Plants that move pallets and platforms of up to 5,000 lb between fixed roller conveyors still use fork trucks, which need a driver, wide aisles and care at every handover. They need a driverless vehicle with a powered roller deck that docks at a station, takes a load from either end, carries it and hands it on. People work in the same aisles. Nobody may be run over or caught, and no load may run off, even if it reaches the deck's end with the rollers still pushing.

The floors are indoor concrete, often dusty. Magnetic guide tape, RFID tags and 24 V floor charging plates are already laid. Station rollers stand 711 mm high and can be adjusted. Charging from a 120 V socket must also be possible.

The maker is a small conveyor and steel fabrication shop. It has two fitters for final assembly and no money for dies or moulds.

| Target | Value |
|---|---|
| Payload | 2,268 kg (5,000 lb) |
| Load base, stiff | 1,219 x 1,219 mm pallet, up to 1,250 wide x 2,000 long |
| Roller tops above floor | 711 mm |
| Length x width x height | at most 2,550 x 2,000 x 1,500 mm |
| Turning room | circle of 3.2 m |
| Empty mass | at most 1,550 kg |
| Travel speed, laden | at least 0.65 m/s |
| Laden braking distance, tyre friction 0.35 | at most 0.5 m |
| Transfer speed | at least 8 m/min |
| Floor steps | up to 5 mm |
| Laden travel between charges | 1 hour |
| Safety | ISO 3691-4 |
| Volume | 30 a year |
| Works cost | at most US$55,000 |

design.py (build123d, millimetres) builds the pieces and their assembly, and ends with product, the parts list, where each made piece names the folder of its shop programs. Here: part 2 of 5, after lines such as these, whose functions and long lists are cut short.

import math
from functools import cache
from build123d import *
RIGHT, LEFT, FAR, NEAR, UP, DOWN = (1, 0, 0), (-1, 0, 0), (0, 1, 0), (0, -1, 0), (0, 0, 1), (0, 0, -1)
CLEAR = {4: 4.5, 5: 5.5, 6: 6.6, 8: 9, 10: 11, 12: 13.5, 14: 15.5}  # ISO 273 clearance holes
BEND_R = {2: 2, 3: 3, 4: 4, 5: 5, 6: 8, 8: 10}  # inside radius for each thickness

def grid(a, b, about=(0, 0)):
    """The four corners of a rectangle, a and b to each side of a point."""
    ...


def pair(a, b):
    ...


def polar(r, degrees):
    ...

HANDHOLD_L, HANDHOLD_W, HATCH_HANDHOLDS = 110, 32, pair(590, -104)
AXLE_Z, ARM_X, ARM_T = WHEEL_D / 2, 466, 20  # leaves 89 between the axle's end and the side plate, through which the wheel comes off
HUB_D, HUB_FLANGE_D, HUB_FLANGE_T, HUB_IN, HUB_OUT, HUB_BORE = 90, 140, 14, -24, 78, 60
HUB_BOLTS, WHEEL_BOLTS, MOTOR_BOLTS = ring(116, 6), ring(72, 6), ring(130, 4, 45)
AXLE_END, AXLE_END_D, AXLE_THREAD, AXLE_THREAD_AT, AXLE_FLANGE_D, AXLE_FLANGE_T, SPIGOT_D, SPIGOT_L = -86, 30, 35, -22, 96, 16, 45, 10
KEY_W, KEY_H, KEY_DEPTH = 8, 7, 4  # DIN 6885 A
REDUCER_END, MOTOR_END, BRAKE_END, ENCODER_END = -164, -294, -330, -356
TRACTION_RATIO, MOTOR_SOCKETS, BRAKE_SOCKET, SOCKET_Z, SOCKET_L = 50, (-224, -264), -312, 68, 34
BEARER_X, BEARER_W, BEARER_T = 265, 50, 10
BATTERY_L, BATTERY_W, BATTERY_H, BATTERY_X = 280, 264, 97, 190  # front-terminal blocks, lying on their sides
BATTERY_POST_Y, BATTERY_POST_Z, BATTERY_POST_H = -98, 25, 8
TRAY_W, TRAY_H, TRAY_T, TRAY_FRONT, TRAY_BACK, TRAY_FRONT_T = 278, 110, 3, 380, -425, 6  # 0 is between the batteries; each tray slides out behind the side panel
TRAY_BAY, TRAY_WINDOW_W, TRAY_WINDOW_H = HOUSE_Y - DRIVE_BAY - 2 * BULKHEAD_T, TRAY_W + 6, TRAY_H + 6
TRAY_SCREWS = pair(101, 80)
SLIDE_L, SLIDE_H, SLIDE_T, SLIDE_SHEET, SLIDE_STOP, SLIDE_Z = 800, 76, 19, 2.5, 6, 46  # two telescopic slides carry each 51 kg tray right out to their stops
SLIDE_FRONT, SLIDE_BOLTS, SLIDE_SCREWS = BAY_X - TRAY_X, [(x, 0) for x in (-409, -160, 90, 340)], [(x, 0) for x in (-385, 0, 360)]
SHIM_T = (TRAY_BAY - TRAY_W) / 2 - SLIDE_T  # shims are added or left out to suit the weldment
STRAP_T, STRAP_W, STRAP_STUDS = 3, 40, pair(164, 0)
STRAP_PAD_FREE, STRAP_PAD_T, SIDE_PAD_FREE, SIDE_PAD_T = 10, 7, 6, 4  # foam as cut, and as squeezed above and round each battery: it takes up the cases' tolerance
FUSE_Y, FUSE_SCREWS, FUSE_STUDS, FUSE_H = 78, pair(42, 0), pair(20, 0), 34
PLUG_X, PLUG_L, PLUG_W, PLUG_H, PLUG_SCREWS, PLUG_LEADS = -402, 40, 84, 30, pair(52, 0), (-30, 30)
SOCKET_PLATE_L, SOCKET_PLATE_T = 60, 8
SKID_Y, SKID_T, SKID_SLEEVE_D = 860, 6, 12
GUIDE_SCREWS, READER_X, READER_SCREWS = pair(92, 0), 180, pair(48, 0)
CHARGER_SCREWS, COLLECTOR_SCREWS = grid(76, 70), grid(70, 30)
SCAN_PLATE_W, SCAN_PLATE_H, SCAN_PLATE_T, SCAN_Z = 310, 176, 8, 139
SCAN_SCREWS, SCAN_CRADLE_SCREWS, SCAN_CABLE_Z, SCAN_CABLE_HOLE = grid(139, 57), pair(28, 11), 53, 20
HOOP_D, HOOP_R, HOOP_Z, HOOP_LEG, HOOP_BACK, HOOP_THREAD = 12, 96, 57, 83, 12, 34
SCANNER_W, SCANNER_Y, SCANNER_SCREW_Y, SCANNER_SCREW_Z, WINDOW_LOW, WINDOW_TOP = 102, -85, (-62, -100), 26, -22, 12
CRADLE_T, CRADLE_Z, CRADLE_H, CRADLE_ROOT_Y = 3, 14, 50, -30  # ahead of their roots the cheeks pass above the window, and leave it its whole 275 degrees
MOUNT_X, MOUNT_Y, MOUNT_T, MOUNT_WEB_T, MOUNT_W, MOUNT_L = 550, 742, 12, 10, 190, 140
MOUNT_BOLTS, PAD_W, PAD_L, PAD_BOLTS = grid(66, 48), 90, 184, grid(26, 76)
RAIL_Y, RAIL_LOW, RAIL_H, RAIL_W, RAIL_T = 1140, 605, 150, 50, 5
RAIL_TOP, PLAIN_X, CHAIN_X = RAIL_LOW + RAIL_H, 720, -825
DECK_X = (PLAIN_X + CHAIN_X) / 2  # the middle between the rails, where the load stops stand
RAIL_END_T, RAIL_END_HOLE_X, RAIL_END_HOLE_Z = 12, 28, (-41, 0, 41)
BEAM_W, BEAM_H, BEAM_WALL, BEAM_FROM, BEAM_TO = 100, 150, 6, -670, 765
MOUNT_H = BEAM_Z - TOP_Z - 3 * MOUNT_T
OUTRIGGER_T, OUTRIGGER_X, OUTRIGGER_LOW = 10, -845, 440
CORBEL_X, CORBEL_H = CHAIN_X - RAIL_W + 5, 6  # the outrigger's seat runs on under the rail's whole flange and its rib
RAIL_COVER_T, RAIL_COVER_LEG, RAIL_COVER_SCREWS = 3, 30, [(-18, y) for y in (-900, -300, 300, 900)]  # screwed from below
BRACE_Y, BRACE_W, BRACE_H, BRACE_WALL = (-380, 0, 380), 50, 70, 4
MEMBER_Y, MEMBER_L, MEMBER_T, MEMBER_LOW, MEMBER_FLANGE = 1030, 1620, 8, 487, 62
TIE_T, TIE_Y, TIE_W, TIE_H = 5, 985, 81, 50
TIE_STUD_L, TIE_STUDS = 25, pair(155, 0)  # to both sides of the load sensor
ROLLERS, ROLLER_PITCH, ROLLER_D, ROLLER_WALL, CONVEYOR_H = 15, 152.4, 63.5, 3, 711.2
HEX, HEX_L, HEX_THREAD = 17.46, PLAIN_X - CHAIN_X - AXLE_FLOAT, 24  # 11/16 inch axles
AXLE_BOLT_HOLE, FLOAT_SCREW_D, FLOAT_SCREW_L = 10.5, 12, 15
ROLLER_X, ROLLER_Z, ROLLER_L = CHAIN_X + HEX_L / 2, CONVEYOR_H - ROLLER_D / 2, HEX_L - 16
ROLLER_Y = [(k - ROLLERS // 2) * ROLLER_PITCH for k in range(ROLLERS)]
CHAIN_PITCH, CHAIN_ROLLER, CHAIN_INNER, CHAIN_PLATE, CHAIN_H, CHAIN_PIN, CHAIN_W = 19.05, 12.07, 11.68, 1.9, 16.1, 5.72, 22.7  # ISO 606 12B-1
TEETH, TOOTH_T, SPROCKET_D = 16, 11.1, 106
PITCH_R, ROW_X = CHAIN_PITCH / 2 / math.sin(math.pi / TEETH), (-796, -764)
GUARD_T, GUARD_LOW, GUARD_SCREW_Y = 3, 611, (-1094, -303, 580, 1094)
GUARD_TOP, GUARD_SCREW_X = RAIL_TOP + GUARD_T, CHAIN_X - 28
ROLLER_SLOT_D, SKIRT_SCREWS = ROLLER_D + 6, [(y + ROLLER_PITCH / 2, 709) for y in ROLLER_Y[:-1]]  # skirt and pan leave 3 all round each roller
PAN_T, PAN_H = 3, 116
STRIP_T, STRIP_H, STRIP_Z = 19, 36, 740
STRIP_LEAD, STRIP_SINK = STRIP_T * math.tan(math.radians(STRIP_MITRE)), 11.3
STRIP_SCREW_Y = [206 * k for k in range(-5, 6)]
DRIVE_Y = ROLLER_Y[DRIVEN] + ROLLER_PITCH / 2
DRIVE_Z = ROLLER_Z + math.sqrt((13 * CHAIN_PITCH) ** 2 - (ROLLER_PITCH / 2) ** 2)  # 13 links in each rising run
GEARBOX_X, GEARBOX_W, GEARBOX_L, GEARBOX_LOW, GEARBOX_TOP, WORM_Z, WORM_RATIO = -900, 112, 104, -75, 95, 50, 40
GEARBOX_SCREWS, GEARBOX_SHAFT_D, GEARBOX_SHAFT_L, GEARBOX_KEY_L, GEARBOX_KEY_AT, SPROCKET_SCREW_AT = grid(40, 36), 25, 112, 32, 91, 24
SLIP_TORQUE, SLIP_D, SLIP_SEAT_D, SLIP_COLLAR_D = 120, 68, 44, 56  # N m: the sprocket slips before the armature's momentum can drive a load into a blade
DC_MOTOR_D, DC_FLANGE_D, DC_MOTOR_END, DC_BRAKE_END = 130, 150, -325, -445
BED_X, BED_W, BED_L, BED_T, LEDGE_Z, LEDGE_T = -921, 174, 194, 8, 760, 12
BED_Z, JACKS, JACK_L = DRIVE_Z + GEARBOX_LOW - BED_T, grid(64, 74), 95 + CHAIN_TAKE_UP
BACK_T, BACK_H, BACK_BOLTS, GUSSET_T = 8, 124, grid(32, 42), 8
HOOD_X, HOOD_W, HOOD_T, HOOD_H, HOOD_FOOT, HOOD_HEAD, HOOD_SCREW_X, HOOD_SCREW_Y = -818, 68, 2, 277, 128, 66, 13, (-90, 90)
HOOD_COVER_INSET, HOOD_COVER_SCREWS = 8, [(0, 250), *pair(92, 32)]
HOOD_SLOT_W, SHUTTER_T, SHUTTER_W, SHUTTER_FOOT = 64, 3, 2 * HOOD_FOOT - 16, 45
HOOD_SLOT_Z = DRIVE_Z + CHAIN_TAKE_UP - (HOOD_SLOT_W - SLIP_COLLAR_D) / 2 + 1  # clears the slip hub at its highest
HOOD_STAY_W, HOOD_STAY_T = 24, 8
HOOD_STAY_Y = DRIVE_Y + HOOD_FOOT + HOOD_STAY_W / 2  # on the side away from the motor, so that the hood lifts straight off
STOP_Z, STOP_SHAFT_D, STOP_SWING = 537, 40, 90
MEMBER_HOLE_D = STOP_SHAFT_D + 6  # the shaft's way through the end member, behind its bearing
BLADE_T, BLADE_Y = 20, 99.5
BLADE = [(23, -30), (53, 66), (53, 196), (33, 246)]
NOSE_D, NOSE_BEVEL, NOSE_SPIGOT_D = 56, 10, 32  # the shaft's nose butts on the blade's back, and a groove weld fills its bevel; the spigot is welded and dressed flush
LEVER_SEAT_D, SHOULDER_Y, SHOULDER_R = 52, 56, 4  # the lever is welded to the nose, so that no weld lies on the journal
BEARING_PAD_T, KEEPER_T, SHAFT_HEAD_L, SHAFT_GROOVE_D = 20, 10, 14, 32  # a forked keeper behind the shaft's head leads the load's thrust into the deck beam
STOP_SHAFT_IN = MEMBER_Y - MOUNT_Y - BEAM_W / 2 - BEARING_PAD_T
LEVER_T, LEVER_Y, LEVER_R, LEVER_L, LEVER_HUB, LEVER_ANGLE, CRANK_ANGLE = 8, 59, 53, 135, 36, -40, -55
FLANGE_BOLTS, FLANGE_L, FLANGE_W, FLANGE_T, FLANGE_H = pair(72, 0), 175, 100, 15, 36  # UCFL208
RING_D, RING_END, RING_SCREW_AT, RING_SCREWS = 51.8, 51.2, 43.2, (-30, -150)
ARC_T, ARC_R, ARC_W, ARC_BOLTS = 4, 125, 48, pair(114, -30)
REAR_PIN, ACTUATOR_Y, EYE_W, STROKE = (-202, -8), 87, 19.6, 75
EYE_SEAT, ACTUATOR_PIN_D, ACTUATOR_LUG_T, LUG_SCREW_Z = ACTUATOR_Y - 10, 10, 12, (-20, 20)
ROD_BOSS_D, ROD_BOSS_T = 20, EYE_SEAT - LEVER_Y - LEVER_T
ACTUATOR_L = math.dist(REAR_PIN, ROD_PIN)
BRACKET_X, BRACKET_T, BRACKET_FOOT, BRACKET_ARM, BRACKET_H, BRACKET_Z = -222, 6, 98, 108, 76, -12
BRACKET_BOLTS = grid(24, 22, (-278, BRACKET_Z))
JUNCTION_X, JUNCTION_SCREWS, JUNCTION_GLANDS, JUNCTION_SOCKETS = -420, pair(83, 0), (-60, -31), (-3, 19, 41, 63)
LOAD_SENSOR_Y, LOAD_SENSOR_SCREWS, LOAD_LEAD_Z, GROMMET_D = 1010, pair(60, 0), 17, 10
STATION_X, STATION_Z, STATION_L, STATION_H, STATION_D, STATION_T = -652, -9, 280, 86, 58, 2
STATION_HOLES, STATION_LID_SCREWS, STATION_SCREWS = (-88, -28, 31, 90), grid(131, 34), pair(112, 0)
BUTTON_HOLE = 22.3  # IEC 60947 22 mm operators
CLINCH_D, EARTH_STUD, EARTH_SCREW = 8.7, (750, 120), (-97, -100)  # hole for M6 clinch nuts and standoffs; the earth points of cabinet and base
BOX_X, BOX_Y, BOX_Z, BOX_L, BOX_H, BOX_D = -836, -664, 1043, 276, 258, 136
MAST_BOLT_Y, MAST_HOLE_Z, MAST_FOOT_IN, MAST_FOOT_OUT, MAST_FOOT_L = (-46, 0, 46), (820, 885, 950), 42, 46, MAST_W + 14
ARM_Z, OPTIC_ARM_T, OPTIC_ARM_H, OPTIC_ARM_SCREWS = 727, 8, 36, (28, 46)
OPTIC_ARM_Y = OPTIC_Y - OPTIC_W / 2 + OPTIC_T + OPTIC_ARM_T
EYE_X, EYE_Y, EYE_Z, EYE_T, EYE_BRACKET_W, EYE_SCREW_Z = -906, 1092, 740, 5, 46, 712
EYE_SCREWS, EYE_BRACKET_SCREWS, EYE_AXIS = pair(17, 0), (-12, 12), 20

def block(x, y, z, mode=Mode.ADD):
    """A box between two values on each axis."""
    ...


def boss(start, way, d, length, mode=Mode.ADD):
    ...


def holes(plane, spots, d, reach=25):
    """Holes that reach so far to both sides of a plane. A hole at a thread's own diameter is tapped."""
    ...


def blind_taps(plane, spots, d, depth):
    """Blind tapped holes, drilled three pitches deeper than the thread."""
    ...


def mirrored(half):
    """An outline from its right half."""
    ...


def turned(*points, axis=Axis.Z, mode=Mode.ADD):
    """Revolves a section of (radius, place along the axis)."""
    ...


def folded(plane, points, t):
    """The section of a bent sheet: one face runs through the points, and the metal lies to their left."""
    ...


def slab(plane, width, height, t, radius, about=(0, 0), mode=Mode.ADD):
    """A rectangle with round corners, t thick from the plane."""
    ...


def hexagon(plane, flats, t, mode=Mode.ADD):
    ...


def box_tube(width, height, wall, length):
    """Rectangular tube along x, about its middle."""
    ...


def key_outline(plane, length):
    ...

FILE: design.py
def make_reducer_housing():
    with BuildPart() as housing:
        turned((0, -ARM_T), (HUB_FLANGE_D / 2, -ARM_T), (HUB_FLANGE_D / 2, -36, 1), (52, -36), (52, -44), (57, -44), (57, REDUCER_END + 16), (0, REDUCER_END + 16))
        slab(Plane.XY.offset(REDUCER_END), 116, 116, 16, 10)
        turned((0, -ARM_T), (HUB_D / 2 + 0.03, -ARM_T), (HUB_D / 2 + 0.03, HUB_IN - 0.5), (30.05, HUB_IN - 0.5), (30.05, -90), (46, -90), (46, -136), (17.05, -136),
               (17.05, REDUCER_END + 4), (40.03, REDUCER_END + 4), (40.03, REDUCER_END), (0, REDUCER_END), mode=Mode.SUBTRACT)
        holes(Plane.XY.offset(-ARM_T), HUB_BOLTS, 8, 16)
        holes(Plane.XY.offset(REDUCER_END), MOTOR_BOLTS, 8, 16)
    return housing.part


def make_reducer_carrier():
    """The hollow output with its planet carrier."""
    with BuildPart() as carrier:
        turned((AXLE_END_D / 2, -25, 1), (30, -25), (30, -90.1), (45, -90.1), (45, -120), (0, -120), (0, AXLE_END - 2), (AXLE_END_D / 2, AXLE_END - 2))
        block((-KEY_W / 2, KEY_W / 2), (-AXLE_END_D / 2 - 3.3, AXLE_END_D / 2 + 3.3), (-25, AXLE_END - 2), Mode.SUBTRACT)
    return carrier.part


def make_reducer_sun():
    """The input, keyed to the motor shaft."""
    with BuildPart() as sun:
        turned((0, -120.5), (22, -120.5), (22, -135.9), (17, -135.9), (17, REDUCER_END + 5), (9.5, REDUCER_END + 5, 0.5), (9.5, -128), (0, -128))
        block((-3, 3), (0, 12.3), (-128, REDUCER_END), Mode.SUBTRACT)
    return sun.part


def angle_socket(z, d, root):
    """A keyed socket on top of the motor, which opens along the vehicle."""
    block((-d / 2, d / 2), (root, SOCKET_Z + d / 2 + 1), (z - d / 2 - 1, z + d / 2 + 1))
    boss((0, SOCKET_Z, z), LEFT, d, SOCKET_L)


def make_traction_housing():
    with BuildPart() as housing:
        slab(Plane.XY.offset(REDUCER_END), 112, 112, -12, 10)
        turned((0, REDUCER_END + 3), (40, REDUCER_END + 3, 0.5), (40, REDUCER_END), (53, REDUCER_END), (53, MOTOR_END, 2), (0, MOTOR_END))
        turned((0, REDUCER_END + 3), (10.05, REDUCER_END + 3), (10.05, -182), (48, -182), (48, MOTOR_END + 12), (7.05, MOTOR_END + 12), (7.05, MOTOR_END), (0, MOTOR_END), mode=Mode.SUBTRACT)
        holes(Plane.XY.offset(REDUCER_END), MOTOR_BOLTS, CLEAR[8])
        for z, d in zip(MOTOR_SOCKETS, (32, 24)):  # power and feedback
            angle_socket(z, d, 50)
    return housing.part


def make_traction_stator():
    with BuildPart() as stator:
        turned((29, -198), (33, -198), (33, -186), (45, -186), (45, -198), (48, -198), (48, -266), (45, -266), (45, -278), (33, -278), (33, -266), (29, -266))
    return stator.part


def make_traction_rotor():
    with BuildPart() as rotor:
        turned((0, -130), (9.5, -130, 0.5), (9.5, REDUCER_END), (10, REDUCER_END), (10, -182.1), (15, -182.1), (15, -198), (28, -198), (28, -266), (15, -266),
               (15, MOTOR_END + 12.1), (7, MOTOR_END + 12.1), (7, ENCODER_END + 8), (0, ENCODER_END + 8))
        block((-3, 3), (0, 12), (-133, -158))  # its key, 6 x 6 x 25
    return rotor.part


def make_traction_brake():
    with BuildPart() as brake:
        turned((32, MOTOR_END), (43.5, MOTOR_END), (43.5, BRAKE_END, 1.5), (9, BRAKE_END), (9, MOTOR_END - 6.4), (32, MOTOR_END - 6.4))
        angle_socket(BRAKE_SOCKET, 14, 40)
    return brake.part


def make_brake_disc():
    with BuildPart() as disc:
        turned((7, MOTOR_END - 0.2), (31, MOTOR_END - 0.2), (31, MOTOR_END - 6.2), (7, MOTOR_END - 6.2))
    return disc.part


def make_traction_encoder():
    with BuildPart() as encoder:
        turned((7.1, BRAKE_END), (29, BRAKE_END), (29, ENCODER_END, 2), (0, ENCODER_END), (0, ENCODER_END + 7), (7.1, ENCODER_END + 7))
    return encoder.part


# ================================================================ Batteries, charging and floor sensors

TRAY_STUDS = [(side * BATTERY_X + x, y) for side in (-1, 1) for x, y in STRAP_STUDS] + [(b, FUSE_Y + a) for a, b in FUSE_SCREWS] + [(PLUG_X + b, a) for a, b in PLUG_SCREWS]


def make_battery_tray():
    half = TRAY_W / 2
    with BuildPart() as tray:
        extrude(folded(Plane.YZ.offset(TRAY_BACK), [(-half, TRAY_H), (-half, 0), (half, 0), (half, TRAY_H)], TRAY_T), amount=TRAY_FRONT - TRAY_BACK)
        holes(Plane.XY, TRAY_STUDS, 6)
        holes(Plane.XZ, [(x, SLIDE_Z) for x, _ in SLIDE_SCREWS], CLEAR[6], half)
    return tray.part


def make_tray_front():
    """Its handhold draws the tray out."""
    with BuildPart() as front:
        slab(Plane.YZ, TRAY_W, TRAY_H, TRAY_FRONT_T, BEND_R[TRAY_T] + TRAY_T, (0, TRAY_H / 2))
        with BuildSketch(Plane.YZ), Locations((0, 70)):
            SlotOverall(HANDHOLD_L, HANDHOLD_W)
        extrude(amount=TRAY_FRONT_T, mode=Mode.SUBTRACT)
        holes(Plane.YZ, TRAY_SCREWS, 6)
    return front.part


def slide_rail(half_section, length):
    """One rail of a slide, along the tray's x; z runs from the bulkhead to the tray."""
    with BuildSketch(Plane.YZ.offset(SLIDE_FRONT)) as section:
        Polygon(*mirrored(half_section), align=None)
    extrude(section.sketch, amount=-length)


def slide_stops(z, trailing=False):
    """Two lugs at a rail's front, or the two on the next rail that run against them after half the travel."""
    front = SLIDE_FRONT - (SLIDE_L / 2 + SLIDE_STOP) * trailing
    for side in (-1, 1):
        block((front - SLIDE_STOP, front), (side * 12, side * 22), z)


def make_fixed_rail():
    half = SLIDE_H / 2
    with BuildPart() as piece:
        slide_rail([(half, 0), (half, 15), (half - SLIDE_SHEET, 15), (half - SLIDE_SHEET, SLIDE_SHEET)], SLIDE_L)
        block((SLIDE_FRONT - SLIDE_L, SLIDE_FRONT - SLIDE_L + SLIDE_SHEET), (-half, half), (0, 15))  # the back stop
        slide_stops((0, 7.5))
        for x, y in SLIDE_BOLTS:
            boss((x, y, 0), UP, 12, 6)
        holes(Plane.XY, SLIDE_BOLTS, 6)
    return piece.part


def make_middle_rail():
    """With its ball cages."""
    half = SLIDE_H / 2 - SLIDE_SHEET - 0.05
    with BuildPart() as piece:
        slide_rail([(29, 8), (29, 4), (half, 4), (half, 15), (29, 15), (29, 8 + SLIDE_SHEET)], SLIDE_L - SLIDE_SHEET)
        slide_stops((3, 8), trailing=True)
        slide_stops((8, 16))
    return piece.part


def make_drawer_rail():
    half = 28.95
    with BuildPart() as piece:
        slide_rail([(half - SLIDE_SHEET, SLIDE_T - SLIDE_SHEET), (half - SLIDE_SHEET, 11.5), (half, 11.5), (half, SLIDE_T)], SLIDE_L - SLIDE_SHEET)
        slide_stops((11, SLIDE_T), trailing=True)
        for x, y in SLIDE_SCREWS:
            boss((x, y, SLIDE_T), DOWN, 12, 6)
        holes(Plane.XY, SLIDE_SCREWS, 6)
    return piece.part


def make_slide_shim():
    with BuildPart() as shim:
        slab(Plane.XY, SLIDE_L - 16, SLIDE_H, -SHIM_T, 4, (SLIDE_FRONT - SLIDE_L / 2, 0))
        holes(Plane.XY, SLIDE_BOLTS, CLEAR[6])
    return shim.part


def make_socket_plate():
    """Lies between two bulkheads, level with the tray's floor; 0 is under the socket."""
    with BuildPart() as plate:
        block((PLUG_L / 2 - SOCKET_PLATE_L, PLUG_L / 2), (-TRAY_BAY / 2, TRAY_BAY / 2), (-SOCKET_PLATE_T, 0))
        holes(Plane.XY, [(b, a) for a, b in PLUG_SCREWS], 6)
    return plate.part


def make_battery_strap():
    inside, high, end = BATTERY_L / 2 + SIDE_PAD_T, BATTERY_H + STRAP_PAD_T, STRAP_STUDS[1][0] + 12
    with BuildPart() as strap:
        extrude(folded(Plane.XZ, [(-end, 0), (-inside, 0), (-inside, high), (inside, high), (inside, 0), (end, 0)], STRAP_T), amount=STRAP_W / 2, both=True)
        holes(Plane.XY, STRAP_STUDS, CLEAR[6])
    return strap.part


def make_strap_pad():
    with BuildPart() as pad:
        slab(Plane.XY, BATTERY_L - 20, STRAP_W, -STRAP_PAD_FREE, 3)
    return pad.part


def make_side_pad():
    with BuildPart() as pad:
        slab(Plane.XY, STRAP_W, BATTERY_H - 20, -SIDE_PAD_FREE, 3)
    return pad.part


def make_battery():
    """0 is its middle; the terminals are on the end at +x, beside the lid."""
    with BuildPart() as battery:
        Box(BATTERY_L, BATTERY_W, BATTERY_H)
        fillet(battery.edges(), 4)
        for side in (-1, 1):
            boss((BATTERY_L / 2, BATTERY_POST_Y, side * BATTERY_POST_Z), RIGHT, 18, BATTERY_POST_H)
    return battery.part


def flanged_unit(length, width, high, screws, d, ear=5):
    """A bought unit on a flat flange that reaches past its screws."""
    reach = [max(size, 2 * max(abs(spot[k]) for spot in screws) + 14) for k, size in enumerate((length, width))]
    slab(Plane.XY, *reach, ear, 3)
    slab(Plane.XY, length, width, high, 4)
    holes(Plane.XY, screws, CLEAR[d])


def make_charger():
    with BuildPart() as charger:
        flanged_unit(132, 230, 72, CHARGER_SCREWS, 6)
        with Locations((0, 0, 72)), GridLocations(14, 0, 8, 1):
            Box(8, 230, 24, mode=Mode.SUBTRACT)  # cooling fins
    return charger.part


def make_fuse_block():
    """One in each tray, beside the string's plus terminal."""
    with BuildPart() as fuse:
        flanged_unit(60, 36, FUSE_H - 10, FUSE_SCREWS, 6, 3)
        for x, y in FUSE_STUDS:
            boss((x, y, FUSE_H - 10), UP, 14, 10)
    return fuse.part


def make_battery_plug():
    with BuildPart() as plug:
        flanged_unit(PLUG_W, PLUG_L, PLUG_H, PLUG_SCREWS, 6, 3)
        with BuildSketch(Plane.XZ.offset(-PLUG_L / 2)), Locations((0, PLUG_H / 2)):
            Trapezoid(66, 16, 70)  # keyed nose
        extrude(amount=-28)
    return plug.part


def make_battery_socket():
    with BuildPart() as socket:
        flanged_unit(PLUG_W, PLUG_L, PLUG_H, PLUG_SCREWS, 6, 3)
        with BuildSketch(Plane.XZ.offset(PLUG_L / 2)), Locations((0, PLUG_H / 2)):
            Trapezoid(76, 22, 70)  # its floating contacts find the nose
        extrude(amount=-26, mode=Mode.SUBTRACT)
    return socket.part


def make_collector():
    with BuildPart() as collector:
        flanged_unit(120, 150, 40, COLLECTOR_SCREWS, 6, 10)
    return collector.part


def make_collector_shoe():
    with BuildPart() as shoe:
        with BuildSketch(Plane.YZ):
            Polygon(*mirrored([(60, 0), (60, 10), (42, 20)]), align=None)
        extrude(amount=14, both=True)
    return shoe.part


def make_sensor_skid():
    """Plastic, so that the guide sensor and the tag reader see through it."""
    with BuildPart() as skid:
        slab(Plane.XY, 2 * BEARER_X + BEARER_W, 96, -SKID_T, 10)
        holes(Plane.XY, pair(BEARER_X, 0), SKID_SLEEVE_D + 0.3)
        holes(Plane.XY, GUIDE_SCREWS + [(READER_X + x, y) for x, y in READER_SCREWS], CLEAR[5])
    return skid.part


def make_guide_sensor():
    with BuildPart() as sensor:
        flanged_unit(165, 35, 25, GUIDE_SCREWS, 5, 6)
        boss((0, 0, 25), UP, 12, 12)
    return sensor.part


def make_tag_reader():
    with BuildPart() as reader:
        flanged_unit(80, 80, 28, READER_SCREWS, 5, 6)
        boss((0, 0, 28), UP, 12, 12)
    return reader.part


# ================================================================ Safety scanners; 0 is the middle of the plate's back

def make_scanner_plate():
    with BuildPart() as plate:
        slab(Plane.XZ, SCAN_PLATE_W, SCAN_PLATE_H, SCAN_PLATE_T, 5)
        holes(Plane.XZ, SCAN_SCREWS, CLEAR[8])
        holes(Plane.XZ, grid(HOOP_R, HOOP_Z), CLEAR[12])
        holes(Plane.XZ, SCAN_CRADLE_SCREWS, 6)
        holes(Plane.XZ, [(0, SCAN_CABLE_Z)], SCAN_CABLE_HOLE)
    return plate.part


def make_hoop():
    with BuildPart() as hoop:
        with BuildLine():
            Line((-HOOP_R, HOOP_BACK), (-HOOP_R, -HOOP_LEG))
            ThreePointArc((-HOOP_R, -HOOP_LEG), (0, -HOOP_LEG - HOOP_R), (HOOP_R, -HOOP_LEG))
            Line((HOOP_R, -HOOP_LEG), (HOOP_R, HOOP_BACK))
        with BuildSketch(Plane((-HOOP_R, HOOP_BACK, 0), z_dir=NEAR)):
            Circle(HOOP_D / 2)
        sweep()
    return hoop.part


def make_scanner_cradle():
    half, tip, low = SCANNER_W / 2 + CRADLE_T, SCANNER_SCREW_Y[1] - 12, CRADLE_Z - CRADLE_H / 2
    with BuildPart() as cradle:
        extrude(folded(Plane.XY.offset(low), [(half, tip), (half, -SCAN_PLATE_T), (-half, -SCAN_PLATE_T), (-half, tip)], CRADLE_T), amount=CRADLE_H)
        slab(Plane.YZ.offset(-half), 200, 100, 2 * half, 4, (CRADLE_ROOT_Y - 100, WINDOW_TOP + 1 - 50), Mode.SUBTRACT)
        holes(Plane.XZ, SCAN_CRADLE_SCREWS, CLEAR[6])
        holes(Plane.YZ, [(y, SCANNER_SCREW_Z) for y in SCANNER_SCREW_Y], CLEAR[5], half)
    return cradle.part


def make_scanner():
    with BuildPart() as scanner:
        slab(Plane.XY.offset(WINDOW_TOP), SCANNER_W, 112, 59, 24, (0, SCANNER_Y))
        fillet(scanner.edges().group_by(Axis.Z)[-1], 7)
        with Locations((0, SCANNER_Y - 8, (WINDOW_LOW + WINDOW_TOP) / 2)):
            Cone(38, 46, WINDOW_TOP - WINDOW_LOW)  # the window
        block((-34, 34), (SCANNER_Y + 30, SCANNER_Y + 54), (WINDOW_LOW, WINDOW_TOP))
        slab(Plane.XY.offset(WINDOW_LOW), 94, 106, -6, 14, (0, SCANNER_Y - 1))
        boss((0, SCANNER_Y + 56, SCAN_CABLE_Z), FAR, 14, 12)  # keyed socket
        for side in (-1, 1):
            holes(Plane.YZ.offset(side * SCANNER_W / 2), [(y, SCANNER_SCREW_Z) for y in SCANNER_SCREW_Y], 5, 10)
    return scanner.part


def make_scanner_visor():
    with BuildPart() as visor:
        slab(Plane.XY.offset(-31), 100, 120, 3, 8, (0, SCANNER_Y - 4))
    return visor.part


# ================================================================ Deck mounts and frame

def make_mount_foot():
    with BuildPart() as foot:
        slab(Plane.XY, MOUNT_W, MOUNT_L, MOUNT_T, 6)
        holes(Plane.XY, MOUNT_BOLTS, CLEAR[12])
    return foot.part


def make_mount_web():
    with BuildPart() as web:
        with BuildSketch(Plane.XZ):
            Polygon(*mirrored([(MOUNT_W / 2 - 8, 0), (MOUNT_W / 2 - 8, MOUNT_H - 50), (PAD_W / 2 - 4, MOUNT_H)]), align=None)
        extrude(amount=MOUNT_WEB_T / 2, both=True)
    return web.part


def make_mount_rib():
    with BuildPart() as rib:
        block((-MOUNT_WEB_T / 2, MOUNT_WEB_T / 2), (MOUNT_WEB_T / 2, MOUNT_L / 2 - 8), (0, MOUNT_H))
    return rib.part


def make_mount_head():
    with BuildPart() as head:
        slab(Plane.XY, PAD_W, PAD_L, MOUNT_T, 6)
        holes(Plane.XY, PAD_BOLTS, 12)
    return head.part


def make_beam_pad():
    with BuildPart() as pad:
        slab(Plane.XY, PAD_W, PAD_L, MOUNT_T, 6)
        holes(Plane.XY, PAD_BOLTS, CLEAR[12])
    return pad.part


BEAM_X = (BEAM_FROM + BEAM_TO) / 2


def make_deck_beam():
    with BuildPart() as beam:
        box_tube(BEAM_W, BEAM_H, BEAM_WALL, BEAM_TO - BEAM_FROM)
    return beam.part


def make_bearing_pad():
    # Welded to a beam, it takes a load stop's rear bearing
    with BuildPart() as pad:
        slab(Plane.XY, FLANGE_L + 14, FLANGE_W, BEARING_PAD_T, 8)
        holes(Plane.XY, [(0, 0)], STOP_SHAFT_D + 15)
        holes(Plane.XY, FLANGE_BOLTS, 14)
    return pad.part


def make_outrigger():
    """Carries the chain rail past the cabinet's end; 0 is the beam's end."""
    tip, seat = OUTRIGGER_X - BEAM_FROM, CORBEL_X - BEAM_FROM
    with BuildPart() as plate:
        with BuildSketch(Plane.XZ):
            Polygon((seat, 0), (seat, -CORBEL_H), (tip, seat - tip - CORBEL_H), (tip, OUTRIGGER_LOW - RAIL_LOW), (0, OUTRIGGER_LOW - RAIL_LOW), (60, 20 - BEAM_H), (60, 0), align=None)
        extrude(amount=OUTRIGGER_T / 2, both=True)
    return plate.part


def make_deck_brace():
    with BuildPart() as brace:
        box_tube(BRACE_W, BRACE_H, BRACE_WALL, MEMBER_L)
    return brace.part


def make_end_member():
    """An angle that carries the load stop and the button station; 0 is the stop's shaft on its outer face."""
    top = RAIL_LOW - STOP_Z
    with BuildPart() as member:
        extrude(folded(Plane.YZ, [(MEMBER_T, MEMBER_LOW - STOP_Z), (MEMBER_T, top), (-MEMBER_FLANGE, top)], MEMBER_T), amount=MEMBER_L / 2, both=True)
        holes(Plane.XZ, [(0, 0)], MEMBER_HOLE_D)
        holes(Plane.XZ, FLANGE_BOLTS, CLEAR[14])
        holes(Plane.XZ, ARC_BOLTS + BRACKET_BOLTS, 8)
        holes(Plane.XZ, [(STATION_X + x, STATION_Z) for x, _ in STATION_SCREWS], 6)
        holes(Plane.XZ, [(JUNCTION_X + x, z) for x, z in JUNCTION_SCREWS], 5)
    return member.part


def make_tie_angle():
    with BuildPart() as tie:
        extrude(folded(Plane.YZ, [(-TIE_W, 0), (0, 0), (0, TIE_H)], TIE_T), amount=PLAIN_X - 2, both=True)
        for spots, d in ((LOAD_SENSOR_SCREWS, 5), (TIE_STUDS, 6)):  # drilled for either end of the deck
            holes(Plane.XY, [(side * DECK_X + x, TIE_Y - LOAD_SENSOR_Y) for x, _ in spots for side in (-1, 1)], d)
        holes(Plane.XZ, pair(DECK_X, TIE_T + LOAD_LEAD_Z), GROMMET_D)
    return tie.part


def rail(side, axle_hole):
    """A channel that opens to that side, with a hole for each axle's screw; 0 is the middle of its back, at the floor of the channel."""
    corners = [(side * RAIL_W, RAIL_H), (0, RAIL_H), (0, 0), (side * RAIL_W, 0)]
    with BuildPart() as channel:
        extrude(folded(Plane.XZ, corners[::side], RAIL_T), amount=RAIL_Y, both=True)
        holes(Plane.YZ, [(y, ROLLER_Z - RAIL_LOW) for y in ROLLER_Y], axle_hole)
    return channel.part

def make_plain_rail():
    with BuildPart() as channel:
        add(rail(1, FLOAT_SCREW_D + 0.3))
        holes(Plane.YZ, [(y, STRIP_Z - RAIL_LOW) for y in STRIP_SCREW_Y], 5, RAIL_T + 1)
        holes(Plane.XY, [(RAIL_W + x, y) for x, y in RAIL_COVER_SCREWS], CLEAR[6])
    return channel.part


def make_rail_cover():
    """Closes the plain rail over the axles' screws; 0 is the middle of its face's lower edge."""
    high = RAIL_H - 2 * RAIL_T - 1
    with BuildPart() as cover:
        extrude(folded(Plane.XZ, [(-RAIL_COVER_LEG, 0), (0, 0), (0, high), (-RAIL_COVER_LEG, high)], RAIL_COVER_T), amount=RAIL_Y - RAIL_END_T - 3, both=True)
        holes(Plane.XY, RAIL_COVER_SCREWS, CLINCH_D)
    return cover.part


def make_chain_rail():
    top, x = Plane.XY.offset(RAIL_H), GUARD_SCREW_X - CHAIN_X
    with BuildPart() as channel:
        add(rail(-1, AXLE_BOLT_HOLE))
        holes(top, [(x, y) for y in (*GUARD_SCREW_Y, HOOD_STAY_Y)], 5)
        holes(top, [(x, BOX_Y + y) for y in MAST_BOLT_Y], CLEAR[8])
        holes(Plane.YZ, [(DRIVE_Y + y, RAIL_H / 2 + z) for y, z in BACK_BOLTS], CLEAR[8])
        holes(Plane.YZ, [spot for y in OPTIC_ARM_SCREWS for spot in pair(OPTIC_ARM_Y - y, ARM_Z - RAIL_LOW)], 5)
        holes(Plane.YZ, [spot for y in EYE_BRACKET_SCREWS for spot in pair(EYE_Y + y, EYE_SCREW_Z - RAIL_LOW)], 5)
    return channel.part


def make_rail_rib():
    # Fills a rail's section; one stands on each outrigger and takes the web's load down to it, and one under the operator post
    with BuildPart() as plate:
        block((RAIL_T, RAIL_W), (-RAIL_END_T / 2, RAIL_END_T / 2), (RAIL_T - RAIL_H / 2, RAIL_H / 2 - RAIL_T))
        fillet(plate.edges().filter_by(Axis.Y).group_by(Axis.X)[0], BEND_R[RAIL_T] + 0.5)
    return plate.part


def make_rail_end():
    with BuildPart() as plate:
        add(make_rail_rib())
        holes(Plane.XZ, [(RAIL_END_HOLE_X, z) for z in RAIL_END_HOLE_Z], 10)
    return plate.part


# ================================================================ Rollers and chains; z is the axis, x lies along the vehicle

def make_roller_tube():
    with BuildPart() as tube:
        Cylinder(ROLLER_D / 2, ROLLER_L)
        Hole(ROLLER_D / 2 - ROLLER_WALL)
    return tube.part


def make_roller_axle():
    with BuildPart() as axle:
        hexagon(Plane.XY.offset(-HEX_L / 2), HEX, HEX_L)
        for side in (-1, 1):
            blind_taps(Plane.XY.offset(side * HEX_L / 2), [(0, 0)], 10, HEX_THREAD)
    return axle.part


def make_roller_bearing():
    """The flanged outer ring; 0 is the tube's end."""
    r = ROLLER_D / 2 - ROLLER_WALL + 0.02  # pressed into the unbored tube: its pressed-steel shell gives to the tube's tolerance, and is drawn 0.04 tight
    with BuildPart() as outer:
        turned((16.05, 2), (r + 2.5, 2), (r + 2.5, 0), (r, 0), (r, -20, 1), (16.05, -20), (16.05, -13), (20.05, -13), (20.05, -5), (16.05, -5))
    return outer.part


def make_roller_bearing_hub():
    with BuildPart() as inner:
        turned((0, 7.6), (16, 7.6, 1), (16, -5.05), (20, -5.05), (20, -12.95), (16, -12.95), (16, -20), (0, -20))
        hexagon(Plane.XY.offset(-25), HEX - 0.04, 50, Mode.SUBTRACT)  # its ribbed insert gives to the bar's tolerance, and is drawn 0.04 tight
        turned((0, -20), (11.5, -20), (8, -14), (0, -14), mode=Mode.SUBTRACT)  # lead-in
    return inner.part


def toothed_plate():
    """The teeth of a 12B-1 sprocket, with a gap on x."""
    seat = 0.505 * CHAIN_ROLLER
    heel, flank = polar(seat, 120), polar(12, 30)
    with BuildSketch() as plate:
        Circle(SPROCKET_D / 2)
        with PolarLocations(PITCH_R, TEETH):
            Circle(seat, mode=Mode.SUBTRACT)
            Polygon(heel, (heel[0], -heel[1]), (heel[0] + flank[0], -heel[1] - flank[1]), (heel[0] + flank[0], heel[1] + flank[1]), align=None, mode=Mode.SUBTRACT)
    extrude(plate.sketch, amount=TOOTH_T / 2, both=True)


def make_roller_sprocket():
    with BuildPart() as sprocket:
        toothed_plate()
        Hole(ROLLER_D / 2 + 0.1)
    return sprocket.part


def make_motor_sprocket():
    with BuildPart() as sprocket:
        toothed_plate()
        Hole(SLIP_SEAT_D / 2 + 0.05)
    return sprocket.part


def make_slip_hub():
    """Its nut and disc spring squeeze the sprocket between two linings; the nut is reached behind the hood's cover."""
    bore, seat, collar, rim, face = GEARBOX_SHAFT_D / 2, SLIP_SEAT_D / 2, SLIP_COLLAR_D / 2, SLIP_D / 2, TOOTH_T / 2
    with BuildPart() as hub:
        turned((0, -32), (collar, -32, 1), (collar, -17), (rim, -17, 1), (rim, -face), (seat, -face), (seat, face), (rim, face), (rim, 17, 1), (seat, 17), (seat, 28, 1), (0, 28))
        hexagon(Plane.XY.offset(17), 55, 8)
        Hole(bore)
        block((-KEY_W / 2, KEY_W / 2), (0, bore + 3.3), (-40, 40), Mode.SUBTRACT)
        boss((0, 0, -SPROCKET_SCREW_AT), FAR, 6, rim, Mode.SUBTRACT)
    return hub.part


def chain_pins(centres):
    """Where the pins lie round equal sprockets, counter-clockwise from the bottom of the first."""
    centres, pins, along = [Vector(*c) for c in centres], [], 0
    for a, b, c in zip(centres, centres[1:] + centres, centres[2:] + centres):
        way = (b - a).normalized()
        out, run, wrap = Vector(way.Y, -way.X) * PITCH_R, (b - a).length / CHAIN_PITCH, way.get_angle(c - b) * TEETH / 360
        while along < run + wrap - 1e-3:
            pins.append(a + out + way * along * CHAIN_PITCH if along < run else b + out.rotate(Axis.Z, (along - run) * 360 / TEETH))
            along += 1
        along -= run + wrap
    return pins


def chain(centres):
    pins = chain_pins(centres)
    links = [Location((p + q) / 2, math.degrees(math.atan2(q.Y - p.Y, q.X - p.X))) for p, q in zip(pins, pins[1:] + pins)]
    with BuildPart() as loop:
        with BuildSketch(), Locations(*pins):
            Circle(CHAIN_ROLLER / 2)
        extrude(amount=CHAIN_INNER / 2, both=True)
        for k in (0, 1):  # inner plates, then outer plates
            for side in (-1, 1):
                with BuildSketch(Plane.XY.offset(side * (CHAIN_INNER / 2 + k * CHAIN_PLATE))), Locations(*links[k::2]):
                    SlotCenterToCenter(CHAIN_PITCH, CHAIN_H - k)
                extrude(amount=side * CHAIN_PLATE)
        with BuildSketch(), Locations(*pins):
            Circle(CHAIN_PIN / 2)
        extrude(amount=CHAIN_W / 2, both=True)
    return loop.part


def make_roller_chain():
    return chain([(0, 0), (ROLLER_PITCH, 0)])


def make_drive_chain():
    return chain([(0, 0), (ROLLER_PITCH, 0), (ROLLER_PITCH / 2, DRIVE_Z - ROLLER_Z)])


# ================================================================ Guards and guide strips

def make_chain_guard():
    """Lies on the chain rail; its skirt drops between the rollers. Notched round gearmotor and post, it lifts off past both. 0 is the top of the skirt's face."""
    with BuildPart() as guard:
        extrude(folded(Plane.XZ, [(0, GUARD_LOW - GUARD_TOP), (0, 0), (CHAIN_X - RAIL_W + PLAIN_X, 0)], GUARD_T), amount=RAIL_Y, both=True)
        with BuildSketch(Plane.YZ), Locations(*[(y, ROLLER_Z - GUARD_TOP - 50) for y in ROLLER_Y]):
            SlotCenterToCenter(100, ROLLER_SLOT_D, rotation=90)
        extrude(amount=-GUARD_T, mode=Mode.SUBTRACT)
        for inner_x, y, length in ((ROW_X[0] + 22, DRIVE_Y, 2 * HOOD_FOOT - 12), (BOX_X + MAST_FOOT_IN + 2, BOX_Y, MAST_FOOT_L + 4)):
            slab(Plane.XY, 200, length, -GUARD_T, 5, (inner_x + PLAIN_X - 100, y), Mode.SUBTRACT)
        holes(Plane.XY, [(GUARD_SCREW_X + PLAIN_X, y) for y in (*GUARD_SCREW_Y, HOOD_STAY_Y)], CLEAR[5])
        holes(Plane.XY, [(HOOD_X + HOOD_W + HOOD_SCREW_X + PLAIN_X, DRIVE_Y + y) for y in HOOD_SCREW_Y], CLINCH_D, GUARD_T)
        holes(Plane.YZ, [(y, STRIP_Z - GUARD_TOP) for y in STRIP_SCREW_Y], CLEAR[5])
        holes(Plane.YZ, [(y, z - GUARD_TOP) for y, z in SKIRT_SCREWS], CLEAR[6])
    return guard.part


def make_chain_pan():
    """Closes the chains' room from below. Its lip rises between the rollers behind the skirt, and closes the skirt's slots; 0 is on the chain rail's back."""
    lip = -PLAIN_X - GUARD_T - CHAIN_X
    with BuildPart() as pan:
        extrude(folded(Plane.XZ, [(0, 0), (lip, 0), (lip, PAN_H)], PAN_T), amount=RAIL_Y - 1, both=True)
        with BuildSketch(Plane.YZ.offset(lip)), Locations(*[(y, ROLLER_Z - RAIL_LOW + 50) for y in ROLLER_Y]):
            SlotCenterToCenter(100, ROLLER_SLOT_D, rotation=90)
        extrude(amount=-PAN_T, mode=Mode.SUBTRACT)
        holes(Plane.YZ.offset(lip), [(y, z - RAIL_LOW) for y, z in SKIRT_SCREWS], CLINCH_D)
    return pan.part


def make_guard_cap():
    """0 is on the chain rail's back, at its middle height."""
    with BuildPart() as cap:
        block((-RAIL_W, -PLAIN_X - CHAIN_X), (-GUARD_T / 2, GUARD_T / 2), (-RAIL_H / 2, RAIL_H / 2 + GUARD_T))
        fillet(cap.edges().filter_by(Axis.Y), 4)
        holes(Plane.XZ, [(-RAIL_END_HOLE_X, z) for z in RAIL_END_HOLE_Z[::2]], CLEAR[10])
    return cap.part


def make_guide_strip():
    with BuildPart() as strip:
        with BuildSketch():
            Polygon((0, -RAIL_Y), (STRIP_T, STRIP_LEAD - RAIL_Y), (STRIP_T, RAIL_Y - STRIP_LEAD), (0, RAIL_Y), align=None)
        extrude(amount=STRIP_H / 2, both=True)
        with Locations(Plane.YZ.offset(STRIP_T)), Locations(*[(y, 0) for y in STRIP_SCREW_Y]):
            CounterSinkHole(CLEAR[5] / 2, STRIP_SINK / 2, STRIP_T, 90)
    return strip.part


HOOD_BAND_LOW = 0.5  # the band's square-cut ends clear the guard
HOOD_OUTLINE = [(HOOD_FOOT, 0), (HOOD_HEAD, HOOD_H), (-HOOD_HEAD, HOOD_H), (-HOOD_FOOT, 0)]


def make_hood_band():
    with BuildPart() as band:
        extrude(folded(Plane.YZ.offset(HOOD_T), [(y, max(z, HOOD_BAND_LOW)) for y, z in HOOD_OUTLINE], HOOD_T), amount=HOOD_W - 2 * HOOD_T)
    return band.part


def make_hood_back():
    with BuildPart() as back:
        with BuildSketch(Plane.YZ) as outline:
            Polygon(*HOOD_OUTLINE, align=None)
            fillet(outline.vertices().group_by(Axis.Y)[-1], 4)
            SlotCenterToCenter(2 * (HOOD_SLOT_Z - GUARD_TOP), HOOD_SLOT_W, rotation=90, mode=Mode.SUBTRACT)  # drops over the slip hub
        extrude(amount=HOOD_T)
    return back.part


def make_hood_shutter():
    """Welded under the ledge, it fills the guard's notch behind the hood, and closes the hood's slot up to the slip hub; 0 is the outside of its corner."""
    high = DRIVE_Z - LEDGE_Z + SHUTTER_T
    with BuildPart() as shutter:
        extrude(folded(Plane.XZ, [(-SHUTTER_FOOT, 0), (0, 0), (0, high)], SHUTTER_T), amount=SHUTTER_W / 2, both=True)
        with BuildSketch(Plane.YZ):
            Polygon(*mirrored([(SHUTTER_W / 2, 0), (SHUTTER_W / 2, 24), (HOOD_SLOT_W / 2 + 16, high)]), align=None)
        extrude(amount=-SHUTTER_FOOT, mode=Mode.INTERSECT)
        holes(Plane.YZ, [(0, high)], HOOD_SLOT_W)
    return shutter.part


def make_hood_cover():
    """Closes the window through which the chain is oiled."""
    inset = HOOD_COVER_INSET
    with BuildPart() as cover:
        with BuildSketch(Plane.YZ) as outline:
            Polygon(*mirrored([(HOOD_FOOT - inset, inset), (HOOD_HEAD - inset / 2, HOOD_H - inset)]), align=None)
            fillet(outline.vertices(), 4)
        extrude(amount=HOOD_T)
        holes(Plane.YZ, HOOD_COVER_SCREWS, CLEAR[6])
    return cover.part


def make_hood_stay():
    """Welded along the band's foot, it ties the hood down to the rail; 0 is its screw."""
    with BuildPart() as stay:
        block((-12, HOOD_X + HOOD_W - HOOD_T - GUARD_SCREW_X), (-HOOD_STAY_W / 2, HOOD_STAY_W / 2), (0, HOOD_STAY_T))
        fillet(stay.edges().filter_by(Axis.Z), 3)
        holes(Plane.XY, [(0, 0)], CLEAR[5])
    return stay.part


def make_hood_face():
    with BuildPart() as face:
        extrude(folded(Plane.XZ, [(-HOOD_T, HOOD_H), (-HOOD_T, 0), (22, 0)], HOOD_T), amount=HOOD_FOOT, both=True)
        with BuildSketch(Plane.YZ) as outline:
            Polygon((HOOD_FOOT - 2, 0), (HOOD_FOOT - 2, 9), *HOOD_OUTLINE[1:3], (2 - HOOD_FOOT, 9), (2 - HOOD_FOOT, 0), align=None)
            fillet(outline.vertices().group_by(Axis.Y)[-1], 4)
        extrude(amount=30, both=True, mode=Mode.INTERSECT)
        holes(Plane.XY, [(HOOD_SCREW_X, y) for y in HOOD_SCREW_Y], CLEAR[6])
        slab(Plane.YZ, 110, 170, -HOOD_T, 12, (0, HOOD_H / 2), Mode.SUBTRACT)  # behind the cover
        holes(Plane.YZ, HOOD_COVER_SCREWS, CLINCH_D, HOOD_T)
    return face.part


# ================================================================ Conveyor drive

def make_ledge_back():
    with BuildPart() as back:
        slab(Plane.YZ, BED_L, BACK_H, -BACK_T, 3)
        for spot in pair(ROLLER_PITCH / 2, 0):
            slab(Plane.YZ, 25, 38, -BACK_T, 8, spot, Mode.SUBTRACT)  # room for two axle ends
        holes(Plane.YZ, BACK_BOLTS, CLEAR[8])
    return back.part


def make_ledge_gusset():
    """0 is on the rail's inside, at its middle height."""
    tip, top, lip = BED_X - BED_W / 2 - CHAIN_X + RAIL_T, LEDGE_Z - RAIL_LOW - RAIL_H / 2, -RAIL_W
    with BuildPart() as gusset:
        with BuildSketch(Plane.XZ):
            Polygon((0, -BACK_H / 2 + 4), (0, BACK_H / 2), (lip, BACK_H / 2), (lip, top), (tip, top), (tip, top - 48), (lip, -BACK_H / 2 + 4), align=None)
        extrude(amount=GUSSET_T / 2, both=True)
    return gusset.part


def make_ledge():
    with BuildPart() as ledge:
        slab(Plane.XY, BED_W, BED_L + 2 * GUSSET_T, LEDGE_T, 4)
        holes(Plane.XY, JACKS, 12)
    return ledge.part


def make_motor_bed():
    with BuildPart() as bed:
        slab(Plane.XY, BED_W, BED_L, BED_T, 8)
        holes(Plane.XY, JACKS, CLEAR[12])
        holes(Plane.XY, [(GEARBOX_X - BED_X + x, y) for x, y in GEARBOX_SCREWS], CLEAR[8])
    return bed.part


def make_worm_housing():
    """0 is the middle of the output shaft."""
    half = GEARBOX_W / 2
    with BuildPart() as housing:
        block((-half, half), (-GEARBOX_L / 2, GEARBOX_L / 2), (GEARBOX_LOW, GEARBOX_TOP))
        chamfer(housing.edges().filter_by(Axis.Y).group_by(Axis.Z)[-1], 10)
        fillet(housing.edges().filter_by(Axis.Z), 6)
        boss((-half - 7, 0, 0), RIGHT, 84, GEARBOX_W + 14)  # bearing covers
        boss((0, -GEARBOX_L / 2, WORM_Z), NEAR, 90, 18)
        boss((0, -GEARBOX_L / 2 - 18, WORM_Z), NEAR, DC_FLANGE_D, 14)  # motor flange
        boss((-16.1, 0, 0), RIGHT, 82, 32.2, Mode.SUBTRACT)
        boss((-45, 0, 0), RIGHT, 30.1, 120, Mode.SUBTRACT)
        boss((0, 44, WORM_Z), NEAR, 22.1, 140, Mode.SUBTRACT)
        holes(Plane.XY.offset(GEARBOX_LOW), GEARBOX_SCREWS, 8, 16)
    return housing.part


def make_worm_wheel():
    """With the output shaft, along z."""
    with BuildPart() as wheel:
        turned((0, -44), (15, -44), (15, -16), (38.5, -16, 3), (38.5, 16, 3), (15, 16), (15, 64), (GEARBOX_SHAFT_D / 2 - 0.01, 64), (GEARBOX_SHAFT_D / 2 - 0.01, GEARBOX_SHAFT_L, 1), (0, GEARBOX_SHAFT_L))
        extrude(key_outline(Plane((0, GEARBOX_SHAFT_D / 2 - KEY_DEPTH, GEARBOX_KEY_AT), RIGHT, NEAR), GEARBOX_KEY_L), amount=-KEY_H, mode=Mode.SUBTRACT)
    return wheel.part


def make_armature():
    """With the worm, along y."""
    with BuildPart() as armature:
        turned((0, 43), (11, 43), (11, -104.1), (20, -104.1), (20, -125), (44, -125), (44, -265), (26, -265), (26, DC_MOTOR_END + 12.1), (9, DC_MOTOR_END + 12.1),
               (9, DC_MOTOR_END - 30), (45, DC_MOTOR_END - 30), (45, DC_MOTOR_END - 38), (0, DC_MOTOR_END - 38), axis=Axis.Y)
    return armature.part


def make_dc_motor():
    face, r = -GEARBOX_L / 2 - 32, DC_MOTOR_D / 2
    with BuildPart() as motor:
        turned((11.05, face), (DC_FLANGE_D / 2, face), (DC_FLANGE_D / 2, face - 12), (r, face - 22), (r, DC_MOTOR_END + 26), (r + 3, DC_MOTOR_END + 26), (r + 3, DC_MOTOR_END), (9.05, DC_MOTOR_END),
               (9.05, DC_MOTOR_END + 12), (46, DC_MOTOR_END + 12), (46, -104), (11.05, -104), axis=Axis.Y)
    return motor.part


def make_dc_brake():
    r = DC_MOTOR_D / 2 + 6
    with BuildPart() as brake:
        turned((0, DC_BRAKE_END), (r, DC_BRAKE_END), (r, DC_MOTOR_END), (47, DC_MOTOR_END), (47, DC_MOTOR_END - 38.2), (0, DC_MOTOR_END - 38.2), axis=Axis.Y)
        fillet(brake.edges().filter_by(GeomType.CIRCLE).group_by(Axis.Y)[0], 22)
        boss((0, DC_BRAKE_END + 45, 0), DOWN, 22, r + 12)  # keyed socket for motor and brake
        with Locations((-r, DC_MOTOR_END - 55, 0)), GridLocations(0, 16, 1, 5):
            Box(8, 8, 22, mode=Mode.SUBTRACT)  # vents
    return brake.part


def make_brake_release():
    """The hand lever that frees the rollers without power."""
    with BuildPart() as lever:
        block((-9, 9), (DC_MOTOR_END - 50, DC_MOTOR_END - 14), (0, DC_MOTOR_D / 2 + 30))
        fillet(lever.edges().group_by(Axis.Z)[-1], 5)
        boss((0, DC_MOTOR_END, 0), NEAR, DC_MOTOR_D + 12, 60, Mode.SUBTRACT)
    return lever.part


# ================================================================ Load stops

def make_stop_blade():
    with BuildPart() as blade:
        with BuildSketch(Plane.XZ) as outline:
            Polygon(*mirrored(BLADE), align=None)
            fillet(outline.vertices(), 8)
        extrude(amount=BLADE_T)
        holes(Plane.XZ, [(0, 0)], NOSE_SPIGOT_D + 0.3)
    return blade.part


SHOULDER_AT, NOSE_AT, BLADE_AT, STOP_SHAFT_L = [SHAFT_HEAD_L + STOP_SHAFT_IN + y for y in (SHOULDER_Y, LEVER_Y + LEVER_T, BLADE_Y, BLADE_Y + BLADE_T)]
JOURNAL_R = STOP_SHAFT_D / 2 - 0.005  # h6
STOP_SHAFT_PROFILE = [(0, 0), (JOURNAL_R, 0, 1), (JOURNAL_R, SHOULDER_AT), (LEVER_SEAT_D / 2, SHOULDER_AT, 0.5), (LEVER_SEAT_D / 2, NOSE_AT), (NOSE_D / 2, NOSE_AT),
                      (NOSE_D / 2, BLADE_AT, NOSE_BEVEL), (NOSE_SPIGOT_D / 2, BLADE_AT), (NOSE_SPIGOT_D / 2, STOP_SHAFT_L, 0.5), (0, STOP_SHAFT_L)]
SHAFT_GROOVE = (SHAFT_HEAD_L - 0.2, SHAFT_HEAD_L + KEEPER_T + 0.6)


def make_stop_shaft():
    with BuildPart() as shaft:
        turned(*STOP_SHAFT_PROFILE)
        fillet(shaft.edges().filter_by(GeomType.CIRCLE).filter_by_position(Axis.Z, SHOULDER_AT - 0.1, SHOULDER_AT + 0.1).sort_by(SortBy.RADIUS)[0], SHOULDER_R)
        turned(*[(SHAFT_GROOVE_D / 2, z) for z in SHAFT_GROOVE], *[(STOP_SHAFT_D, z) for z in SHAFT_GROOVE[::-1]], mode=Mode.SUBTRACT)
    return shaft.part


def make_shaft_keeper():
    # Slid up into the shaft's groove, and clamped under the rear bearing
    with BuildPart() as keeper:
        slab(Plane.XY, FLANGE_L + 14, FLANGE_W, KEEPER_T, 8)
        with BuildSketch(), Locations((0, FLANGE_W / 2)):
            SlotCenterToCenter(FLANGE_W, SHAFT_GROOVE_D + 1, rotation=90)
        extrude(amount=KEEPER_T, mode=Mode.SUBTRACT)
        holes(Plane.XY, FLANGE_BOLTS, CLEAR[14])
    return keeper.part


def make_stop_lever():
    """Carries the boss for the actuator's pin, and its tip is the flag for both position sensors."""
    with BuildPart() as lever:
        with BuildSketch(Plane.XZ) as outline:
            Circle(LEVER_HUB)
            Polygon((0, -LEVER_HUB), (LEVER_L, -12), (LEVER_L, 12), (0, 22), align=None)
            fillet(outline.vertices().group_by(Axis.X)[-1], 6)
        extrude(amount=LEVER_T)
        holes(Plane.XZ, [(0, 0)], LEVER_SEAT_D + 0.3)
        holes(Plane.XZ, [polar(LEVER_R, CRANK_ANGLE - LEVER_ANGLE)], CLEAR[8])
    return lever.part


def make_rod_boss():
    with BuildPart() as piece:
        boss((0, 0, 0), UP, ROD_BOSS_D, ROD_BOSS_T)
        Hole(4)
    return piece.part


def make_flange_housing():
    ear_r, r = FLANGE_L / 2 - FLANGE_BOLTS[1][0], RING_D / 2 + 0.05
    with BuildPart() as housing:
        with BuildSketch():
            Circle(FLANGE_W / 2)
            with Locations(*FLANGE_BOLTS):
                Circle(ear_r)
            waist, ear = polar(FLANGE_W / 2, 63), polar(ear_r, 63)
            half = [(FLANGE_BOLTS[1][0] + ear[0], ear[1]), waist]
            Polygon(*mirrored([(a, -b) for a, b in half[::-1]] + half), align=None)
        extrude(amount=FLANGE_T)
        turned((0, FLANGE_T), (48, FLANGE_T), (46, FLANGE_H), (0, FLANGE_H))
        boss((0, 0, 26), NEAR, 7, 58)  # grease nipple
        turned((0, 0), (37, 0), (37, 11), (r, 11), (r, 15), (33.05, 15), (33.05, 27), (r, 27), (r, 31), (37, 31), (37, FLANGE_H), (0, FLANGE_H), mode=Mode.SUBTRACT)
        holes(Plane.XY, FLANGE_BOLTS, 16)
    return housing.part


def make_flange_ring():
    r = RING_D / 2
    with BuildPart() as inner:
        turned((STOP_SHAFT_D / 2, 2, 0.5), (r, 2), (r, 15.05), (33, 15.05), (33, 26.95), (r, 26.95), (r, RING_END), (STOP_SHAFT_D / 2, RING_END, 0.5))
        for angle in RING_SCREWS:
            boss((0, 0, RING_SCREW_AT), (*polar(1, angle), 0), 8, r + 2, Mode.SUBTRACT)
    return inner.part


def make_sensor_arc():
    with BuildPart() as arc:
        with BuildSketch(Plane.XZ):
            SlotArc(Edge.make_circle(ARC_R - 2, start_angle=-164, end_angle=-16), ARC_W)
            SlotArc(Edge.make_circle(ARC_R, start_angle=LEVER_ANGLE - STOP_SWING - 6, end_angle=LEVER_ANGLE + 6), 12.6, mode=Mode.SUBTRACT)
        extrude(amount=ARC_T)
        holes(Plane.XZ, ARC_BOLTS, CLEAR[8])
    return arc.part


def make_position_sensor():
    """M12 barrel; 0 is the arc's face."""
    with BuildPart() as sensor:
        turned((0, -20), (6, -20, 0.5), (6, LEVER_Y - ARC_T - 3, 0.5), (0, LEVER_Y - ARC_T - 3))
    return sensor.part


def make_actuator_bracket():
    """0 is the outside of its corner."""
    with BuildPart() as bracket:
        extrude(folded(Plane.XY, [(0, -BRACKET_ARM), (0, 0), (-BRACKET_FOOT, 0)], BRACKET_T), amount=BRACKET_H / 2, both=True)
        fillet(bracket.edges().filter_by(Axis.X).group_by(Axis.Y)[0], 12)
        holes(Plane.XZ, [(x - BRACKET_X, z - BRACKET_Z) for x, z in BRACKET_BOLTS], CLEAR[8])
        holes(Plane.YZ, [(ACTUATOR_LUG_T / 2 - EYE_SEAT, REAR_PIN[1] - BRACKET_Z + z) for z in LUG_SCREW_Z], CLEAR[6], BRACKET_T + 1)
    return bracket.part


def make_bracket_gusset():
    with BuildPart() as gusset:
        with BuildSketch():
            Polygon((-10, 0), (-90, 0), (-90, -6), (-6, -90), (0, -90), (0, -10), align=None)
        extrude(amount=BRACKET_T / 2, both=True)
    return gusset.part


def make_actuator_lug():
    root, half = BRACKET_X - REAR_PIN[0], LUG_SCREW_Z[1] + 8
    with BuildPart() as lug:
        block((root, 11), (0, -ACTUATOR_LUG_T), (-half, half))
        chamfer(lug.edges().filter_by(Axis.Y).group_by(Axis.X)[-1], 17)
        holes(Plane.XZ, [(0, 0)], 8)
        blind_taps(Plane.YZ.offset(root), [(-ACTUATOR_LUG_T / 2, z) for z in LUG_SCREW_Z], 6, 12)
    return lug.part


def actuator_eye(x):
    boss((x, -EYE_W / 2, 0), FAR, 20, EYE_W)
    holes(Plane.XZ, [(x, 0)], ACTUATOR_PIN_D + 0.1)


def make_actuator_gearcase():
    """The actuator lies along x from its rear pin, with the motor below the tube."""
    with BuildPart() as case:
        with BuildSketch(Plane.YZ.offset(14)), Locations((0, -19)):
            SlotCenterToCenter(38, 44, rotation=90)
        extrude(amount=28)
        fillet(case.faces().filter_by(Plane.YZ).edges(), 2.5)
        block((0, 14), (-EYE_W / 2, EYE_W / 2), (-9, 9))
        actuator_eye(0)
    return case.part


def make_actuator_tube():
    length = ACTUATOR_L - STROKE - 17 - 42
    with BuildPart() as tube:
        slab(Plane.YZ.offset(42), 34, 34, length, 9)
        boss((42, 0, 0), RIGHT, 16.1, length, Mode.SUBTRACT)
    return tube.part


def make_actuator_motor():
    with BuildPart() as motor:
        boss((42, 0, -38), RIGHT, 36, 64)
        fillet(motor.edges().group_by(Axis.X)[-1], 3)
    return motor.part


def make_actuator_rod():
    with BuildPart() as rod:
        boss((44 + STROKE, 0, 0), RIGHT, 16, ACTUATOR_L - 44 - STROKE)
        actuator_eye(ACTUATOR_L)
    return rod.part


def make_junction_block():
    with BuildPart() as junction:
        flanged_unit(150, 32, 20, JUNCTION_SCREWS, 5)
        for x in JUNCTION_GLANDS:
            boss((x, 0, 20), UP, 24, 20)
        for x in JUNCTION_SOCKETS:
            boss((x, 0, 20), UP, 14, 12)
    return junction.part


def make_load_sensor():
    with BuildPart() as sensor:
        flanged_unit(104, 24, 24, LOAD_SENSOR_SCREWS, 5)
        slab(Plane.XY.offset(24), 50, 12, -1, 3, mode=Mode.SUBTRACT)  # the lens looks up between the first two rollers
    return sensor.part


# ================================================================ Button stations and panel fittings; z points out of the panel

def make_station_box():
    with BuildPart() as box:
        slab(Plane.XY, STATION_L, STATION_H, STATION_D, 5)
        slab(Plane.XY.offset(STATION_T), STATION_L - 14, STATION_H - 2 * STATION_T, STATION_D, 3, mode=Mode.SUBTRACT)
        for x, y in STATION_LID_SCREWS:
            slab(Plane.XY, 14, 14, STATION_D, 3, (x, y))
        holes(Plane.XY.offset(STATION_D), STATION_LID_SCREWS, 4, 12)
        holes(Plane.XY, STATION_SCREWS, CLEAR[6])
        holes(Plane.YZ, [(0, STATION_D / 2)], 20, STATION_L)
    return box.part


def make_station_lid():
    with BuildPart() as lid:
        slab(Plane.XY, STATION_L, STATION_H, STATION_T, 5)
        holes(Plane.XY, STATION_LID_SCREWS, CLEAR[4])
        holes(Plane.XY, [(x, 0) for x in STATION_HOLES], BUTTON_HOLE)
    return lid.part


def operator(*front):
    """A 22 mm operator: its section in front of the panel, on a threaded barrel."""
    turned((0, -15), (11, -15, 0.7), (11, 0), *front)


def make_stop_button():
    with BuildPart() as button:
        operator((15, 0), (15, 11), (9, 11), (9, 20), (21, 20), (21, 38), (0, 38))
        fillet(button.edges().group_by(Axis.Z)[-1], 11)
    return button.part


def make_legend():
    with BuildPart() as legend:
        slab(Plane.XY, 48, 54, 1, 3, (0, 7))
        Hole(BUTTON_HOLE / 2)
    return legend.part
